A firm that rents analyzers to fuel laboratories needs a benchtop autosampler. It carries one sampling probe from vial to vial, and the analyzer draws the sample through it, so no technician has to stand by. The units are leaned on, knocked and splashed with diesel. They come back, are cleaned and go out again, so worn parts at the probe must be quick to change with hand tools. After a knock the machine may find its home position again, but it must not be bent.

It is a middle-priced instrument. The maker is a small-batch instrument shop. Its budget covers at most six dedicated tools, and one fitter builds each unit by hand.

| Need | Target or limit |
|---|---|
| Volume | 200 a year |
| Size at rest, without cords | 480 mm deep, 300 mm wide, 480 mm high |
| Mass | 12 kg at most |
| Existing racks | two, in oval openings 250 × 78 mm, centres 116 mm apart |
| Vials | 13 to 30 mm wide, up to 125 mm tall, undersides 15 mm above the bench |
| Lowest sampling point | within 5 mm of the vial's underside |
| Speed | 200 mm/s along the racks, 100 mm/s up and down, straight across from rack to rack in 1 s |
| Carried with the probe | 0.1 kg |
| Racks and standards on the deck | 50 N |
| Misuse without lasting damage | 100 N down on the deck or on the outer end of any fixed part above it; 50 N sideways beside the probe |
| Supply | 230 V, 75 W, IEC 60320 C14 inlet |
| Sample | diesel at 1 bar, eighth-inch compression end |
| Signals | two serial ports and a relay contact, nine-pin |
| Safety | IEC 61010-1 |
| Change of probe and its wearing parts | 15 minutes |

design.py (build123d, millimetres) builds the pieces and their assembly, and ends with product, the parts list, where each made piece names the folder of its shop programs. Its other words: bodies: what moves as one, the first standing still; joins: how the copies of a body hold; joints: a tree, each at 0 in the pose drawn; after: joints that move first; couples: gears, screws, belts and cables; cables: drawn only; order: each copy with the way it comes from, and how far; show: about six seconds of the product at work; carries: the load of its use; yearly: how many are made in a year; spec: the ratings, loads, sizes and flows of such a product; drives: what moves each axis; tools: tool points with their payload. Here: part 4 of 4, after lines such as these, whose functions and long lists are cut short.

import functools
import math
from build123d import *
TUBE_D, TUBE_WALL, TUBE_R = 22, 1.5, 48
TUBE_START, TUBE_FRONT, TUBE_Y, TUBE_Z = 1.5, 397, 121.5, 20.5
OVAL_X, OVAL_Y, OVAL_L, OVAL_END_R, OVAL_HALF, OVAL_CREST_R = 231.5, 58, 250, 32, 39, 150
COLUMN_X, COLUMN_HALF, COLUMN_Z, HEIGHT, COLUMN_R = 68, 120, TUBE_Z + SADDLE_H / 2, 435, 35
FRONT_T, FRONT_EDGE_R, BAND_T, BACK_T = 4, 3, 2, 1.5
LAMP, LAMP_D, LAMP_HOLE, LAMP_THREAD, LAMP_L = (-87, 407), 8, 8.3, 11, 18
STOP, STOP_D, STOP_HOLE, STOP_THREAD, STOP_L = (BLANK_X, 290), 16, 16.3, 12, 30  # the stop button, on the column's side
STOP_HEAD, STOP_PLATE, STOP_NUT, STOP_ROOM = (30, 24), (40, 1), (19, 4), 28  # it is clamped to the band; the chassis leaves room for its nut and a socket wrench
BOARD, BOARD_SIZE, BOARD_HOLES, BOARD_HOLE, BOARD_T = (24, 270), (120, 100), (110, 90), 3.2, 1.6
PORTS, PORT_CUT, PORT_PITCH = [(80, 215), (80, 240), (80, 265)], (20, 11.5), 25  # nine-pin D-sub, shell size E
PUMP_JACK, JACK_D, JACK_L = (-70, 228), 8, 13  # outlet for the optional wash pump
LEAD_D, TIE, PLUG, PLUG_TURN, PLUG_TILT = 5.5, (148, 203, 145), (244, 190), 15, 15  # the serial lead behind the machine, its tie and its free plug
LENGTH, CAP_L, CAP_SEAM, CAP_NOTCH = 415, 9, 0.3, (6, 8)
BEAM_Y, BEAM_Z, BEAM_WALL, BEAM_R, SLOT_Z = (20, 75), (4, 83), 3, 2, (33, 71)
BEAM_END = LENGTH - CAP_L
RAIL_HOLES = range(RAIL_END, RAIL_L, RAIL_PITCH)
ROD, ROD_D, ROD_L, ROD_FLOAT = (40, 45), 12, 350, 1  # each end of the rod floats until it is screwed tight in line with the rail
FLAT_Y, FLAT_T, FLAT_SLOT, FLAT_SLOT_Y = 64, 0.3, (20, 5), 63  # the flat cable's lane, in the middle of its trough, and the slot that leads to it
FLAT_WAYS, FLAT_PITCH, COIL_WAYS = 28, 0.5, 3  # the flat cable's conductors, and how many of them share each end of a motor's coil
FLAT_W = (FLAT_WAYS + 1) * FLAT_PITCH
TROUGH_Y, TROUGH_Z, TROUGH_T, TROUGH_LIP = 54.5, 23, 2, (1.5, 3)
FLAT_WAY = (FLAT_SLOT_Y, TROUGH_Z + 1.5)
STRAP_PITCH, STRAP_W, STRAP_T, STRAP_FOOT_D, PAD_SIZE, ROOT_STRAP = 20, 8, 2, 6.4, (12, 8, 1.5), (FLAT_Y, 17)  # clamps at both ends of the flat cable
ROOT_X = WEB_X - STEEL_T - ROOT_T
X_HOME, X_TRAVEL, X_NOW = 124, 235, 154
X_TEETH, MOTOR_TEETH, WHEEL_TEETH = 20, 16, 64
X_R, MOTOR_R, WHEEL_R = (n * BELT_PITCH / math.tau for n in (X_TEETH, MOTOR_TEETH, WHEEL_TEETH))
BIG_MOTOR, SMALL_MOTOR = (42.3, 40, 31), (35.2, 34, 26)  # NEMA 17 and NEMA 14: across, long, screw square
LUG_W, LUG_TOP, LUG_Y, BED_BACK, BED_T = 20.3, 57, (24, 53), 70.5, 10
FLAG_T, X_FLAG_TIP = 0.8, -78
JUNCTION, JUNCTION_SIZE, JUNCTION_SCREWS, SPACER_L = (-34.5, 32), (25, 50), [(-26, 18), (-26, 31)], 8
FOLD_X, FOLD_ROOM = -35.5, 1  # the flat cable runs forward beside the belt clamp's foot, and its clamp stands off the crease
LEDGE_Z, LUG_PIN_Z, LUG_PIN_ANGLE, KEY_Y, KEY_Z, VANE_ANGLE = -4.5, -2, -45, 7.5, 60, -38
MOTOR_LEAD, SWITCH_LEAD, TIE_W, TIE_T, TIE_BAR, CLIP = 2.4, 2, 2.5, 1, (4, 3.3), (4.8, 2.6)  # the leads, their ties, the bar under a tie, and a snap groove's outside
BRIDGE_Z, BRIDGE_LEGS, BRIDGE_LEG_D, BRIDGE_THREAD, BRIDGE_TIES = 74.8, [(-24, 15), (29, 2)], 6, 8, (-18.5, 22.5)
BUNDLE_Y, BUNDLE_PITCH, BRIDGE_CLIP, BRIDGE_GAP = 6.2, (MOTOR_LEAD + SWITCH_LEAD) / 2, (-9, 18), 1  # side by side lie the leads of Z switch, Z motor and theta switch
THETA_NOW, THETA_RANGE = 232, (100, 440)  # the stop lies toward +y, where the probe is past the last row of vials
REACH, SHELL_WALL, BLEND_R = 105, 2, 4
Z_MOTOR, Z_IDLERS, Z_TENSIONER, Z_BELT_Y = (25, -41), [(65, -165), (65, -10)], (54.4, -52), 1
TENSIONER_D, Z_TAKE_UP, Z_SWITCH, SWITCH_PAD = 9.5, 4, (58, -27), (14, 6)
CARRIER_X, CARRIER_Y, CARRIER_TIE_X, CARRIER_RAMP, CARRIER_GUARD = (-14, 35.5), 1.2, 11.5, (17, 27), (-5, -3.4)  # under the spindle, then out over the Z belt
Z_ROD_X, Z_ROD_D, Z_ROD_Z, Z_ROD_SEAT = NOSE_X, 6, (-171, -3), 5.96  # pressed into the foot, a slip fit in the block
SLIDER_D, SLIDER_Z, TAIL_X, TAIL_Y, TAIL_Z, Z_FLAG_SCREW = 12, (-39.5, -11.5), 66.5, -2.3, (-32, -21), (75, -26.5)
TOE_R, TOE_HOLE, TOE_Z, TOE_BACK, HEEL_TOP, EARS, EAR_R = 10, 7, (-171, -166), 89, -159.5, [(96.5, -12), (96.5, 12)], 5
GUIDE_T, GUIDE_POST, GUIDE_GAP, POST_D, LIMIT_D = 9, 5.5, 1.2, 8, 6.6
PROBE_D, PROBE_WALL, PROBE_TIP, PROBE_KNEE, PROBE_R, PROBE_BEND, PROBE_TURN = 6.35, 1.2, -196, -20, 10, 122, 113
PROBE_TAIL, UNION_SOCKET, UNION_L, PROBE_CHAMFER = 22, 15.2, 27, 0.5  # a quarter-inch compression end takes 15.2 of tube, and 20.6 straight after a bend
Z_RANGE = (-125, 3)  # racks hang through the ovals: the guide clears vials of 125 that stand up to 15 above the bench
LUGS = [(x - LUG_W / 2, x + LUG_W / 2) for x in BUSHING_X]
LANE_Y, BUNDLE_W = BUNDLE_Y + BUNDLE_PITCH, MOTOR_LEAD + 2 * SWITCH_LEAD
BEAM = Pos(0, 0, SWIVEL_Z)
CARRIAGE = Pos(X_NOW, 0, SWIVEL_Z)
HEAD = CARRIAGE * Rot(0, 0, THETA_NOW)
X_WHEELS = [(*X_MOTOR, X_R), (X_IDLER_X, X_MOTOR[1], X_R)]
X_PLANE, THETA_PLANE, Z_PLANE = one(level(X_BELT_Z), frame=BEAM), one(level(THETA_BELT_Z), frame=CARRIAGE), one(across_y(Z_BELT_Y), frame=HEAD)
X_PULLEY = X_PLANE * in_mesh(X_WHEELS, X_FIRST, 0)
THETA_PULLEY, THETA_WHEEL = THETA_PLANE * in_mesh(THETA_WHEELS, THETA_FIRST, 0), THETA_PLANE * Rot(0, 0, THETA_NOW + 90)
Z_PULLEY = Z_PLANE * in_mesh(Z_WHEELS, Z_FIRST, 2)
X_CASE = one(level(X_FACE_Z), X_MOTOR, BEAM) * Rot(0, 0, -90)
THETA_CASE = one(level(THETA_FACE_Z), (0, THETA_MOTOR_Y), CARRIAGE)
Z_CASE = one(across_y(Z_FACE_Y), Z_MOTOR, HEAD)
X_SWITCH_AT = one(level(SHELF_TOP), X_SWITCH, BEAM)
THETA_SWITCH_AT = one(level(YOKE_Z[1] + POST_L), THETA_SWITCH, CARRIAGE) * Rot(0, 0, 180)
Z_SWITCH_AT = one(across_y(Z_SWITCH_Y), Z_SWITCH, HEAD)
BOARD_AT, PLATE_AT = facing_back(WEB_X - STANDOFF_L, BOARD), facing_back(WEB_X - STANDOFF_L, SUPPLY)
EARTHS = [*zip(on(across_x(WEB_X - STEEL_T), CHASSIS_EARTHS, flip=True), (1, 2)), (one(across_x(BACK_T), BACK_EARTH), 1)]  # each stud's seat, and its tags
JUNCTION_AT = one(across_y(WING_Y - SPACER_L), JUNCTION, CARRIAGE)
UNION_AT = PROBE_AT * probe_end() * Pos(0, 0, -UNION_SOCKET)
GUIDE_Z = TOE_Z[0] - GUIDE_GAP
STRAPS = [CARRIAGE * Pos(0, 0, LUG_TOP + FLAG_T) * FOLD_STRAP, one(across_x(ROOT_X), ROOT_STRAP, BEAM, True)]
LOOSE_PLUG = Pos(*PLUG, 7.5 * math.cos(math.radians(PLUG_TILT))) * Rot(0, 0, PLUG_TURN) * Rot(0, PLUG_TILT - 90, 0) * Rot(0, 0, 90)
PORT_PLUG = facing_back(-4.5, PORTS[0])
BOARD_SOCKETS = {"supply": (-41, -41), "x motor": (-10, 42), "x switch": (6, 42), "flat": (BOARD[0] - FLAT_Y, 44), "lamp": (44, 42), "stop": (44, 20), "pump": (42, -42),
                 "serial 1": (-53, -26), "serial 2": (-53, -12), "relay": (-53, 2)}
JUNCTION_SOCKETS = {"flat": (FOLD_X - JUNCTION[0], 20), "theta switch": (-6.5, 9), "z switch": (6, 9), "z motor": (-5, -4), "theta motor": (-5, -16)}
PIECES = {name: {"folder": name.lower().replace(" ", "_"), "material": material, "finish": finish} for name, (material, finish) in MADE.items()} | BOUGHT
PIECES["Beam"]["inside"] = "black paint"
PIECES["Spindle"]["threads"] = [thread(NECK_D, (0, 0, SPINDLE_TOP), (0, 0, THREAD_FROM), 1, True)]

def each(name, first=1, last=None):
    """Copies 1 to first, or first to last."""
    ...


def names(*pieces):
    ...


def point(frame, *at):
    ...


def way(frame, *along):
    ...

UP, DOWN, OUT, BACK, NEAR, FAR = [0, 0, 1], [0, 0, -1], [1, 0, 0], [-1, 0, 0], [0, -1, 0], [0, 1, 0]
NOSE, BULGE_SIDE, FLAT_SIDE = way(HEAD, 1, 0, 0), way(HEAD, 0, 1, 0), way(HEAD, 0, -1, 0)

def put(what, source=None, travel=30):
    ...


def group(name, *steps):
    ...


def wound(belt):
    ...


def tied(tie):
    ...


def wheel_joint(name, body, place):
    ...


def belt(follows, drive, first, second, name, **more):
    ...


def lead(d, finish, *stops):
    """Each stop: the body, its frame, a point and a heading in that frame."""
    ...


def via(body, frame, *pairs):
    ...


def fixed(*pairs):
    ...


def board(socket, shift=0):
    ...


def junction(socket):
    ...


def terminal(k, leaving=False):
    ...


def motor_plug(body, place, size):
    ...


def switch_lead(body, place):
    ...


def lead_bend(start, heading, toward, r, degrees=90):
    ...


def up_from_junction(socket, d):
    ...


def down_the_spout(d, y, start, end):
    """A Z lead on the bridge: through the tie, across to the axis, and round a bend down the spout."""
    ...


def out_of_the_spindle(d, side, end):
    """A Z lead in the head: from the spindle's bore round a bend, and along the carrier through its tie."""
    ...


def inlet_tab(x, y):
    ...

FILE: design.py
def flat_cable(s):
    # The flat cable is one strip that rolls toward the tip in its trough; it is drawn as its two outer conductors, s off its middle
    y, x, low, high = FLAT_Y + s, FOLD_X + s, TROUGH_Z + FLAT_T / 2, LUG_TOP + FLAG_T + FLAT_T / 2
    return lead(FLAT_T, "black plastic", ("frame", BOARD_AT, (BOARD_SOCKETS["flat"][0] - s, BOARD_SIZE[1] / 2, BOARD_T + 1), (0, 1, 0)),
                *via("frame", BEAM, *[((ROOT_X - FLAT_T / 2, y, ROOT_STRAP[1] + dz), UP) for dz in (-STRAP_W, STRAP_W / 2)], ((ROOT_X + 3, y, FLAT_WAY[1]), OUT),
                     *[((along, y, low), OUT) for along in (COLUMN_X + 4, X_HOME + X_TRAVEL / 2)]),
                *via("carriage", CARRIAGE, ((LUGS[0][1] + 4, y, high), BACK), ((x + 1, y, high), BACK), ((x, y - 1, high), NEAR), ((x, LUG_Y[0], high), NEAR), ((x, 6, high + 4), NEAR)),
                ("carriage", JUNCTION_AT, (JUNCTION_SOCKETS["flat"][0] + s, JUNCTION_SIZE[1] / 2, BOARD_T + 1), (0, -1, 0)))


def tag(stud, side):
    """Where a lead meets its ring terminal, on the far (1) or near (-1) side of the stud."""
    return point(EARTHS[stud][0], 4.5 * side, 0, 1.3)


GREEN = "#8fae2a plastic"

# Mains: C14 inlet with switch and T2A fuse -> brown and blue leads -> supply.
# Earth: the inlet's lead has a steel stud in the chassis to itself; a second one takes the leads of supply and back panel. The stud welded to the column's front bonds only that. The beam is earthed by its bolts.
# 24 V 3.2 A, supply -> main board: three TMC2226 stepper drivers (2 A each), the lamp, and the pump output.
# The drivers' 24 V passes a 2.5 A fuse on the board and the stop button's two break contacts in series. The controller senses that rail, and after a stop it homes only on a start command.
# Pump, 0.4 A: a resetting fuse of 0.75 A feeds the jack on the back panel, and a BSP75N returns it, which limits at 1.9 A at most and shuts off when hot; a short there leaves the 24 V rail up.
# 5 V 0.5 A, regulator on the main board: controller, RS232 and RS485 transceivers, relay coil and the three home switches.
# X motor (1.2 A) and X switch: leads from the main board. Theta and Z motors (0.8 A) and switches: 28-way flat cable -> junction board -> leads.
# The flat cable is a flexing grade, with contacts on the same side at both ends. It and its two sockets bear 0.5 A a way; each coil end has three ways side by side, and 5 V, ground and each switch have one.
# The Z leads are fine-stranded cores in a braided sleeve; they twist in the spindle only, between the ties on the bridge above and on the carrier below.
CABLES = [
    lead(2.2, "brown plastic", inlet_tab(-15, -7), *fixed(((40, 57, 74), (0.3, 0, 1))), terminal(-2)),
    lead(2.2, "blue plastic", inlet_tab(-15, 7), *fixed(((40, 52, 86), (0.3, -0.2, 1))), terminal(-1)),
    lead(2.2, GREEN, inlet_tab(-8, 0), *fixed(((48, 28, 64), (0.4, -1, 0)), (tag(0, 1), NEAR))),
    lead(2.2, GREEN, terminal(0, True), *fixed(((48, 20, 78), (0.3, -1, 0)), ((56, -28, 84), NEAR), (tag(1, 1), (0, -1, -0.4)))),
    lead(2.2, GREEN, *fixed((tag(2, -1), NEAR), ((18, -50, 46), (0.4, -1, 0)), ((44, -82, 56), (1, 0, 0.6)), (tag(1, -1), FAR))),
    *[lead(2.2, colour, terminal(k, True), *fixed(((36, 8, 84 + 4 * k), (0, -1, 0)), ((30, -30 + 4 * k, 120), (0, 0, 1)), ((20, -10 + 4 * k, 208), (0, 1, 0.6)), ((24, 49 + 4 * k, 227), (0.5, 1, 0))),
           ("frame", BOARD_AT, (BOARD_SOCKETS["supply"][0] + 6 - 4 * k, BOARD_SOCKETS["supply"][1], BOARD_T + 9), (0, 0, -1))) for k, colour in ((1, "black plastic"), (2, "red plastic"))],
    lead(3.2, "black plastic", board("x motor"), *fixed(((26, 56, 322), (-0.2, 1, 0.3)), ((26, 86, 337), (0, 0.2, 1))), motor_plug("frame", X_CASE, BIG_MOTOR)),
    lead(SWITCH_LEAD, "grey plastic", board("x switch"), *fixed(((24, 10, 330), (-0.3, -0.3, 1)), ((14, 0, 384), (0, 0, 1)), ((12, 20, 398), (0, 1, 0)), ((12, 54, 396), (0, 1, 0))), switch_lead("frame", X_SWITCH_AT)),
    *[lead(1.4, colour, board("lamp", shift=s), *fixed(((30, -56 - s, 360), (0, -0.6, 1)), ((COLUMN_X - LAMP_L, LAMP[0] - s, LAMP[1]), OUT))) for s, colour in ((-1, "red plastic"), (1, "black plastic"))],
    *[lead(1.6, colour, board("pump", shift=s), *fixed(((JACK_L, PUMP_JACK[0] - s, PUMP_JACK[1]), BACK))) for s, colour in ((-1.25, "red plastic"), (1.25, "black plastic"))],
    *[lead(1.6, "red plastic", board("stop", shift=s), *fixed(((STOP[0] + s, STOP_L - STOP_PLATE[1] - COLUMN_HALF, STOP[1]), NEAR))) for s in (-1.25, 1.25)],
    *[lead(3, "grey plastic", board(socket), *fixed(((BACK_T + 9, *port), BACK))) for socket, port in zip(("serial 1", "serial 2", "relay"), PORTS)],
    *[flat_cable(side * (FLAT_W / 2 - FLAT_PITCH)) for side in (-1, 1)],
    lead(MOTOR_LEAD, "black plastic", junction("theta motor"), motor_plug("carriage", THETA_CASE, SMALL_MOTOR)),
    lead(SWITCH_LEAD, "grey plastic", *up_from_junction("theta switch", SWITCH_LEAD),
         *via("carriage", CARRIAGE, ((-41, -8.5, 62), (0, 0.6, 1)), ((-38.5, 3, 73.5), (0.6, 1, 0.6)), *[((x, LANE_Y, BRIDGE_Z + SWITCH_LEAD / 2), OUT) for x in (-28, BRIDGE_TIES[0], BRIDGE_TIES[1] + TIE_W)],
              *lead_bend((36, 5.8, 77), OUT, (0, 1.1, -1), 6.2, 135)), switch_lead("carriage", THETA_SWITCH_AT)),
    lead(MOTOR_LEAD, "black plastic", *up_from_junction("z motor", MOTOR_LEAD),
         *via("carriage", CARRIAGE, ((-37.5, -12, 56), (0, 0.3, 1)), ((-35.5, -1, 73), (0.5, 1, 0.8)), *down_the_spout(MOTOR_LEAD, BUNDLE_Y, -25, (1.4, 0.85))),
         *via("head", HEAD, *out_of_the_spindle(MOTOR_LEAD, -1, CARRIER_X[0] - 1), ((-26.5, 10, -30), (0, 1, -0.25)), ((-22, 30, -36), (0.5, 1, -0.2)), ((-8, 38.5, -39), (1, 0, -0.15))), motor_plug("head", Z_CASE, SMALL_MOTOR)),
    lead(SWITCH_LEAD, "grey plastic", *up_from_junction("z switch", SWITCH_LEAD),
         *via("carriage", CARRIAGE, ((-32, -10, 62), (-0.1, 0.3, 1)), ((-31, -2, 74), (0.6, 1, 0.8)), *down_the_spout(SWITCH_LEAD, BUNDLE_Y - BUNDLE_PITCH, -22, (-0.3, -0.95))),
         *via("head", HEAD, *out_of_the_spindle(SWITCH_LEAD, 1, CARRIER_TIE_X + TIE_W / 2), *[((x, CARRIER_GUARD[0] - SWITCH_LEAD / 2, Z_SWITCH[1]), OUT) for x in (CARRIER_RAMP[1] + 0.5, CARRIER_X[1] - 0.5)]),
         switch_lead("head", Z_SWITCH_AT)),
    lead(LEAD_D, "#d8c6a8 plastic", ("frame", PORT_PLUG, (-24, 0, 13), (-1, 0, 0)),
         *fixed(((-8, 165, 190), (0.5, 1, -0.8)), ((60, 200, 154), (1, 0, -0.15)), ((TIE[0], TIE[1] - LEAD_D / 2, TIE[2]), OUT), ((199, 196, 78), (0, -0.2, -1)), ((125, 164, 4), (-1, -0.1, 0)), ((60, 160, 4), BACK),
                ((20, 190, 66), (0, 0.3, 1)), ((TIE[0], TIE[1] + LEAD_D / 2, TIE[2]), OUT), ((194, 205, 74), (0, -0.2, -1)), ((120, 171, 4), (-1, -0.1, 0)), ((60, 167, 4), BACK),
                ((26, 198, 62), (0, 0.3, 1)), ((130, 216, 126), OUT), ((181, 213, 62), (0, -0.2, -1)), ((120, 178, 9), (-1, -0.2, -0.1)),
                ((70, 158, 10), NEAR), ((100, 144, 4), OUT), ((134, 152, 26), (1, 0.2, 0.55)), ((176, 166, 35), (1, 0.35, -0.1))),
         ("frame", LOOSE_PLUG, (0, 0, 42), (0, 0, -1))),
]

ORDER = [
    put("Base tube"), put(each("Tube core", 2), BACK, 45), put("Saddle-1", FAR), put("Saddle-2", NEAR), put("Tube bolt-1", NEAR, 40), put("Tube bolt-2", FAR, 40), put(each("Tube plug", 2), BACK, 15), put(each("Deck pin", 4), UP, 10),
    put("Drip tray", DOWN), put(each("Foot", 4), DOWN), put(each("Tray screw", 4) + each("Foot screw", 2), DOWN, 20),
    group("chassis", put("Chassis"), put(each("Standoff", 8) + each("Earth stud", 2), OUT, 15), put(each("Large clinch nut", 6), OUT, 5)),
    put("@chassis", UP), put("Corner block-1", FAR, 20), put("Corner block-2", NEAR, 20), put(each("Saddle screw", 4), UP, 25),
    group("shell", put("Column front"), put("Column band", BACK), put("Bond stud", BACK, 15), put("Window", OUT, 5), put("Lamp", OUT, 25), put("Panel nut-1", BACK, 20)), put("@shell", OUT, 80),
    put("Side screw-1", NEAR, 15), put("Side screw-2", FAR, 15), put(each("Rivet nut", 4), NEAR, 12), put("Pump blank", NEAR, 10), put(each("Blank screw", 4), NEAR, 12),
    put("Stop plate", NEAR, 10), put("Stop button", NEAR, 45), put("Stop nut", FAR, 35),
    group("root", put("Root plate"), put(each("Beam dowel", 2), OUT, 12)), put("@root", BACK, 70), put("Beam", OUT, 20), put(each("Beam bolt", 4), BACK, 30),
    group("belt clamp", put("Belt clamp"), put(each("Insert", 3, 4), NEAR, 10)),
    *[group(name, put(f"Cable clamp-{k + 1}"), put(f"Clamp pad-{k + 1}", way(STRAPS[k], 0, 0, -1), 5)) for k, name in enumerate(("moving clamp", "fixed clamp"))],
    group("slider", put(names("X rail", "X runner")), put("X slider", UP, 10), put(each("Runner screw", 4), UP, 15), put("Bushing-1", BACK, 35), put("Bushing-2", OUT, 35),
          put(names("Circlip-1", "Circlip-3"), BACK, 8), put(names("Circlip-2", "Circlip-4"), OUT, 8), put(each("Yoke dowel", 2), NEAR, 12),
          put("@belt clamp", UP, 10), put("X flag", UP, 10), put("@moving clamp", UP, 10), put(each("Clamp screw", 4), UP, 15), put("X rod", OUT, 150), put("Root bumper", BACK, 20), put("Bumper", OUT, 15)),
    put("@slider", OUT, 360), put(each("Rail screw", len(RAIL_HOLES)), DOWN, 20), put("Rod screw", BACK, 15),  # tightened with the slider at the root, so that the rail places the rod
    put("@fixed clamp", BACK, 10), put(each("Clamp screw", 5, 6), BACK, 15),
    group("x drive", put("Motor shelf"), put(names("X motor", "X rotor"), DOWN), put(each("X motor screw", 4), UP, 10), put("X pulley", UP, 20), put("Set screw-1", way(X_PULLEY, 1, 0, 0), 8),
          put("Home switch-1", UP, 10), put(each("Switch screw", 2), UP, 20)),
    put("@x drive", BACK, 60), put(each("Shelf screw", 2), BACK, 15),
    group("idler", put("Idler arm"), put(names("X idler", "X idler hub"), DOWN, 12), put("Idler screw-3", DOWN, 20)),
    group("tip", put("Tip bracket"), put("@idler", BACK, 10), put("Tension screw", OUT, 15)), put("@tip", OUT, 35), put(each("Tip screw", 4), OUT, 15),  # tightened with the slider at the tip
    wound("X belt"),  # first up round the idler, then over the motor's pulley with the tension screw backed off by 4
    put(each("Tension lock screw", 2), OUT, 10), put("Belt keeper", NEAR, 30), put(each("Keeper screw", 2), NEAR, 30),  # all while the beam's slot stands open
    put("End cap", OUT, 10), put(each("Cap screw", 2), OUT, 12),
    group("z slider", put("Z slider"), put("Holder insert", FLAT_SIDE, 8), put("Z bearing-1", DOWN, 8), put("Z bearing-2", UP, 8)),
    group("z guide", put("Guide foot"), put("Z rod", UP, 10), put("@z slider", UP, 40), put("Rod block", UP, 12)),
    group("head", put("Head frame"), put(names("Small motor-2", "Small rotor-2"), BULGE_SIDE), put(each("Frame screw", 4), FLAT_SIDE, 10), put("Small pulley-2", FLAT_SIDE), put("Set screw-3", way(Z_PULLEY, 1, 0, 0), 8),
          put(names("Tensioner", "Tensioner hub"), FLAT_SIDE, 12), put("Tensioner bolt", FLAT_SIDE, 20), put("Tensioner nut", BULGE_SIDE, 8),
          put("@z guide", NOSE, 30), put(each("Block screw", 3), FLAT_SIDE, 20),
          *[put(names(f"Z idler-{k}", f"Z idler hub-{k}"), FLAT_SIDE, 12) for k in (1, 2)], put(each("Idler screw", 2), FLAT_SIDE, 20),
          wound("Z belt"), put("Z flag", FLAT_SIDE, 10), put("Z flag screw", FLAT_SIDE, 12), {"put": ["Home switch-3"], "path": [way(HEAD, -4, 0, 0), way(HEAD, 0, -20, 0)]}, put(each("Z switch screw", 2), FLAT_SIDE, 25),
          put("Lead carrier", FLAT_SIDE, 15), put(each("Carrier screw", 2), FLAT_SIDE, 12), tied("Motor lead tie"), tied("Switch lead tie-1")),
    group("near shell", put("Near shell"), put(each("Insert", 2), FLAT_SIDE, 10), put("Tube loop", DOWN, 10)),
    group("bush", put("Probe bush"), put("Wiper", DOWN, 5)), group("guide", put("Probe guide"), put("@bush", UP, 25)),
    group("probe", put("Probe"), put("Stop ring", DOWN, 180), put("Union", way(UNION_AT, 0, 0, 1), 20)),
    group("spindle", put("Spindle"), put("Stop pin-2", way(HEAD * Rot(0, 0, LUG_PIN_ANGLE), 1, 0, 0), 12)),
    group("theta drive", put(names("Small motor-1", "Small rotor-1")), put("Motor plate", UP), put(each("Theta motor screw", 4), UP, 10), put("Small pulley-1", UP, 25), put("Set screw-2", way(THETA_PULLEY, 1, 0, 0), 8)),
    group("yoke", put("Theta yoke"), put("Stop pin-1", DOWN, 10), put(names("Bearing outer ring-2", "Bearing inner ring-2"), UP, 10), put(names("Bearing outer ring-1", "Bearing inner ring-1"), DOWN, 10),
          put("@spindle", DOWN, 80), put("Wave washer", UP), put("Theta pulley", UP), put("Theta vane", UP, 10), put("Ring nut", UP, 10), put("Long set screw-1", way(THETA_WHEEL, 1, 0, 0), 8),
          put("@theta drive", NEAR, 40), put(each("Plate screw", 2), UP, 15), wound("Theta belt"), put(each("Plate screw", 3, 4), UP, 15),  # all four are tightened with the belt taut
          put(each("Switch post", 2), UP, 10), put("Home switch-2", UP, 20), put(each("Post screw", 2), UP, 35)),
    put("@yoke", NEAR, 20), put(each("Yoke screw", 2), NEAR, 20), put(each("Board spacer", 2), NEAR, 10), put("Junction board", UP, 60), put(each("Junction screw", 2), NEAR, 20),
    put("@head", BULGE_SIDE, 30), put(each("Hub screw", 4), BULGE_SIDE, 25),  # the Z leads go up the open spindle with their plugs on, and then sideways into the bridge's spout
    put("Lead bridge", UP, 30), put(each("Bridge screw", 2), UP, 35), tied("Bundle tie"), tied("Switch lead tie-2"),  # with the head at the middle of its range, so that the leads twist 170 degrees each way
    put("Carriage cover", NEAR, 80), put(each("Cover screw", 2) + names("Ledge screw"), DOWN, 120), put("@near shell", BULGE_SIDE, 50), put(each("Near shell screw", 2), FLAT_SIDE, 20),
    {"put": names("Far shell"), "path": [way(HEAD, 0, -22, 0), [0, 0, -80], way(HEAD, -150, 0, 0)]}, put(each("Far shell screw", 2), FLAT_SIDE, 60),
    put("@guide", DOWN, 10), put(each("Lock washer", 4, 5), UP, 5), put(each("Guide screw", 2), UP, 30), put(each("Guide nut", 2), DOWN, 10),
    put(each("Earth tag", 2), BACK, 15), put("Earth tag-3", BACK, 15), put(each("Lock washer", 2), BACK, 15), put(each("Earth nut", 2) + names("Bond nut"), BACK, 15),
    group("supply", put("Supply plate"), put("Power supply", BACK, 10), put(each("Supply screw", 2), OUT, 10)), put("@supply", BACK, 60), put("Main board", BACK, 60), put(each("Standoff screw", 8), BACK, 10),
    group("back", put("Back panel"), put(each("Small clinch nut", 2), OUT, 5), put("Earth stud-3", BACK, 15), put("Earth tag-4", OUT, 15), put("Lock washer-3", OUT, 15), put("Earth nut-3", OUT, 15),
          put("Mains inlet", BACK, 35), put(each("Inlet screw", 2), BACK, 10), put(each("Port socket", 3), OUT, 10), put(each("Jack post", 6), BACK, 8),
          put("Pump jack", BACK, 15), put("Panel nut-2", OUT, 15)),
    put("@back", BACK, 35), put(each("Back washer", 6), BACK, 5), put(each("Back screw", 6), BACK, 12), put("Deck", UP, 10),
    put("Probe collar", NOSE, 20), put("@probe", UP, 195), put(names("Long set screw-2", "Collar screw"), FLAT_SIDE, 8), put("Port plug", BACK, 10), put("Serial plug", UP, 10), tied("Cable tie"),
]

product = {
    "name": "Benchtop X-theta-Z autosampler",
    "yearly": 200,
    "pieces": PIECES,
    "bodies": {
        "frame": names("Base tube"),
        "carriage": names("X slider", "X runner", "Belt clamp", "Belt keeper", "X flag", "Cable clamp-1", "Clamp pad-1", "Theta yoke", "Stop pin-1", "Small motor-1", "Motor plate", "Theta belt", "Home switch-2",
                          "Junction board", "Lead bridge", "Bundle tie", "Switch lead tie-2", "Carriage cover", "Ledge screw") + each("Insert", 3, 4)
        + [copy for name in ("Circlip", "Runner screw", "Clamp screw", "Theta motor screw", "Plate screw") for copy in each(name, 4)]
        + [copy for name in ("Bushing", "Keeper screw", "Yoke dowel", "Yoke screw", "Bearing outer ring", "Switch post", "Post screw", "Board spacer", "Junction screw", "Bridge screw", "Cover screw") for copy in each(name, 2)],
        "head": names("Spindle", "Stop pin-2", "Wave washer", "Theta pulley", "Theta vane", "Ring nut", "Long set screw-1", "Head frame", "Lead carrier", "Motor lead tie", "Switch lead tie-1", "Small motor-2", "Tensioner hub", "Tensioner bolt", "Tensioner nut", "Z belt",
                      "Guide foot", "Rod block", "Z rod", "Home switch-3", "Near shell", "Far shell", "Tube loop", "Wiper", "Probe guide", "Probe bush")
        + each("Frame screw", 4) + each("Hub screw", 4) + each("Block screw", 3) + each("Lock washer", 4, 5)
        + [copy for name in ("Bearing inner ring", "Z idler hub", "Idler screw", "Z switch screw", "Carrier screw", "Insert", "Near shell screw", "Far shell screw", "Guide screw", "Guide nut") for copy in each(name, 2)],
        "probe": names("Z slider", "Holder insert", "Z flag", "Z flag screw", "Probe", "Stop ring", "Union", "Probe collar", "Collar screw", "Long set screw-2") + each("Z bearing", 2),
        "x rotor": names("X rotor", "X pulley", "Set screw-1"), "x idler": names("X idler"),
        "theta rotor": names("Small rotor-1", "Small pulley-1", "Set screw-2"), "z rotor": names("Small rotor-2", "Small pulley-2", "Set screw-3"),
        "lower idler": names("Z idler-1"), "upper idler": names("Z idler-2"), "tensioner": names("Tensioner"),
    },

    "joins": [  # set screws, the ring nut, the guide's nuts and the screws of rail, idlers and foot go in with medium thread locker
        *[[copy, "Base tube-1", "press"] for copy in each("Tube plug", 2) + each("Deck pin", 4)], ["Deck-1", "Base tube-1", "rests"],
        *[[copy, "Chassis-1", "press"] for copy in each("Standoff", 8) + each("Earth stud", 2) + each("Large clinch nut", 6)],  # self-clinching
        *[[copy, "Back panel-1", "press"] for copy in names("Earth stud-3") + each("Small clinch nut", 2)],  # self-clinching
        *[[copy, "Column band-1", "press"] for copy in each("Rivet nut", 4)],  # upset behind the band with a rivet tool; drawn without that collar
        ["Column band-1", "Column front-1", "weld"],  # TIG from outside with 5356 filler, the plate clamped to a flat table; dressed flush before the powder coat, so that the chassis finds the inner corner free
        ["Bond stud-1", "Column front-1", "weld"],  # stud welder, before the powder coat
        ["Window-1", "Column front-1", "glue"],
        *[[f"Clamp pad-{k}", f"Cable clamp-{k}", "glue"] for k in (1, 2)], *[[copy, "X rod-1", "press"] for copy in names("Root bumper", "Bumper")], *[[copy, "Root plate-1", "press"] for copy in each("Beam dowel", 2)],
        *[[copy, "X slider-1", "press"] for copy in each("Yoke dowel", 2)], ["Stop pin-1", "Theta yoke-1", "press"], ["Stop pin-2", "Spindle-1", "press"],
        *[[copy, "Theta yoke-1", "press"] for copy in each("Bearing outer ring", 2)],
        *[[copy, "Near shell-1", "press"] for copy in each("Insert", 2)], *[[copy, "Belt clamp-1", "press"] for copy in each("Insert", 3, 4)], ["Holder insert-1", "Z slider-1", "press"],  # knurled, and melted in with an iron
        ["Z rod-1", "Guide foot-1", "press"], *[[copy, "Z slider-1", "press"] for copy in each("Z bearing", 2)],
        *[[copy, "Lead bridge-1", "tie"] for copy in names("Bundle tie", "Switch lead tie-2")], *[[copy, "Lead carrier-1", "tie"] for copy in names("Motor lead tie", "Switch lead tie-1")],
        *[[f"Circlip-{k + 1}", f"Bushing-{k // 2 + 1}", "snap"] for k in range(4)],
        ["Tube loop-1", "Near shell-1", "glue"], ["Stop ring-1", "Probe-1", "solder"],
        ["Union-1", "Probe-1", "crimp"],  # its nut swages a ferrule onto the tube; body, nuts and ferrules are drawn as one
    ],
    # Homing: Z rises to its switch; X runs 65 outward, or stalls on the tip's bumper; theta turns anticlockwise to its vane, away from the column; X runs back to its flag.
    # The controller keeps the nose off the column, and the probe up while X or theta move.
    "joints": [
        {"name": "x", "type": "slide", "on": "frame", "moves": "carriage", "at": point(CARRIAGE, 0, *ROD), "axis": OUT, "range": [X_HOME - X_NOW, X_HOME + X_TRAVEL - X_NOW],
         "after": {"theta": 38}},  # the head swings clear of the column before the carriage homes
        {"name": "theta", "type": "hinge", "on": "carriage", "moves": "head", "at": point(CARRIAGE, 0, 0, 0), "axis": UP, "range": [end - THETA_NOW for end in THETA_RANGE], "after": {"x": 100}},
        {"name": "z", "type": "slide", "on": "head", "moves": "probe", "at": point(HEAD, Z_ROD_X, 0, sum(SLIDER_Z) / 2), "axis": UP, "range": list(Z_RANGE), "after": {"x": 140}},  # the probe dips over a rack only
        wheel_joint("x rotor", "frame", X_PULLEY), wheel_joint("x idler", "frame", X_PLANE * Pos(*X_WHEELS[1][:2])), wheel_joint("theta rotor", "carriage", THETA_PULLEY),
        wheel_joint("z rotor", "head", Z_PULLEY), *[wheel_joint(name, "head", Z_PLANE * Pos(*at)) for name, at in zip(("lower idler", "upper idler", "tensioner"), (*Z_IDLERS, Z_TENSIONER))],
    ],
    "couples": [
        belt("x rotor", "x", "Belt clamp", "X pulley", "X", ratio=math.degrees(1 / X_R)), belt("x idler", "x rotor", "X idler", "X pulley", "X", ratio=1),
        belt("theta rotor", "theta", "Small pulley-1", "Theta pulley", "Theta", ratio=WHEEL_TEETH / MOTOR_TEETH),
        *[belt(idler, "z", "Z slider", copy, "Z", ratio=math.degrees(1 / MOTOR_R)) for idler, copy in (("lower idler", "Z idler-1"), ("upper idler", "Z idler-2"))],
        belt("z rotor", "upper idler", "Small pulley-2", "Z idler-2", "Z", ratio=1), belt("tensioner", "upper idler", "Tensioner", "Z idler-2", "Z", crossed=True),
    ],
    "drives": [
        {"joint": "x", "by": names("X motor", "X rotor"), "rated": 35, "peak": 60, "speed": 200},
        {"joint": "theta", "by": names("Small motor-1", "Small rotor-1"), "rated": 0.5, "peak": 0.72, "speed": 180},
        {"joint": "z", "by": names("Small motor-2", "Small rotor-2"), "rated": 20, "peak": 35, "speed": 100},
    ],
    "tools": [{"on": "Probe-1", "at": point(HEAD, REACH, 0, PROBE_TIP), "payload_kg": 0.1}],
    "cables": CABLES,
    "carries": [{"on": ["Deck-1"], "newtons": 50}],  # two full racks and the standards
    # Service: the far shell comes off after its two screws and the guide screw on its side. That opens the Z drive and, with the head turned, each screw of the carriage cover.
    # The end cap opens the X belt's take-up; the back panel opens the X motor and all the electrics. The wiper is picked out of the bush's mouth.
    # The probe's bush stays centred in the foot whichever guide screw is out. Foot, rod, slider and block come off as one after three screws, and the slider's bearings press out.
    # The probe is the weak link in a crash, and lifts out after two set screws.
    "order": ORDER,
    "show": [
        {"move": {"x": 20, "theta": 94}, "seconds": 0.8}, {"move": {"z": Z_RANGE[0]}, "seconds": 1.25}, {"move": {"z": 0}, "seconds": 1.25},
        {"move": {"x": 200, "theta": -86}, "seconds": 1.2}, {"move": {"z": Z_RANGE[0]}, "seconds": 1.25}, {"move": {"z": 0}, "seconds": 1.25}, {"move": {"x": 0, "theta": 0}, "seconds": 1},
    ],
    "spec": {
        "grams": 10000, "size": [LENGTH, TUBE_Y + TUBE_D / 2 + COLUMN_HALF + STOP_PLATE[1] + STOP_HEAD[1], HEIGHT], "volts": 230, "watts": 75,
        "flows": [{"of": "diesel fuel", "bar": 1, "in": point(HEAD, REACH, 0, PROBE_TIP + 1), "out": point(UNION_AT, 0, 0, UNION_L - 1), "bore": 3}],  # drawn by the analyzer
        "loads": [  # a hand that leans on the deck or the beam's tip, or pushes the nose aside
            {"on": "Deck-1", "newtons": 100, "way": DOWN, "at": [OVAL_X, 0, COLUMN_Z]},
            {"on": "Beam-1", "newtons": 100, "way": DOWN, "at": point(BEAM, BEAM_END - 10, sum(BEAM_Y) / 2, BEAM_Z[1])},
            {"on": "Probe guide-1", "newtons": 50, "way": BULGE_SIDE, "at": point(HEAD, REACH, -TOE_R, GUIDE_Z - GUIDE_T / 2)},
        ],
    },
}
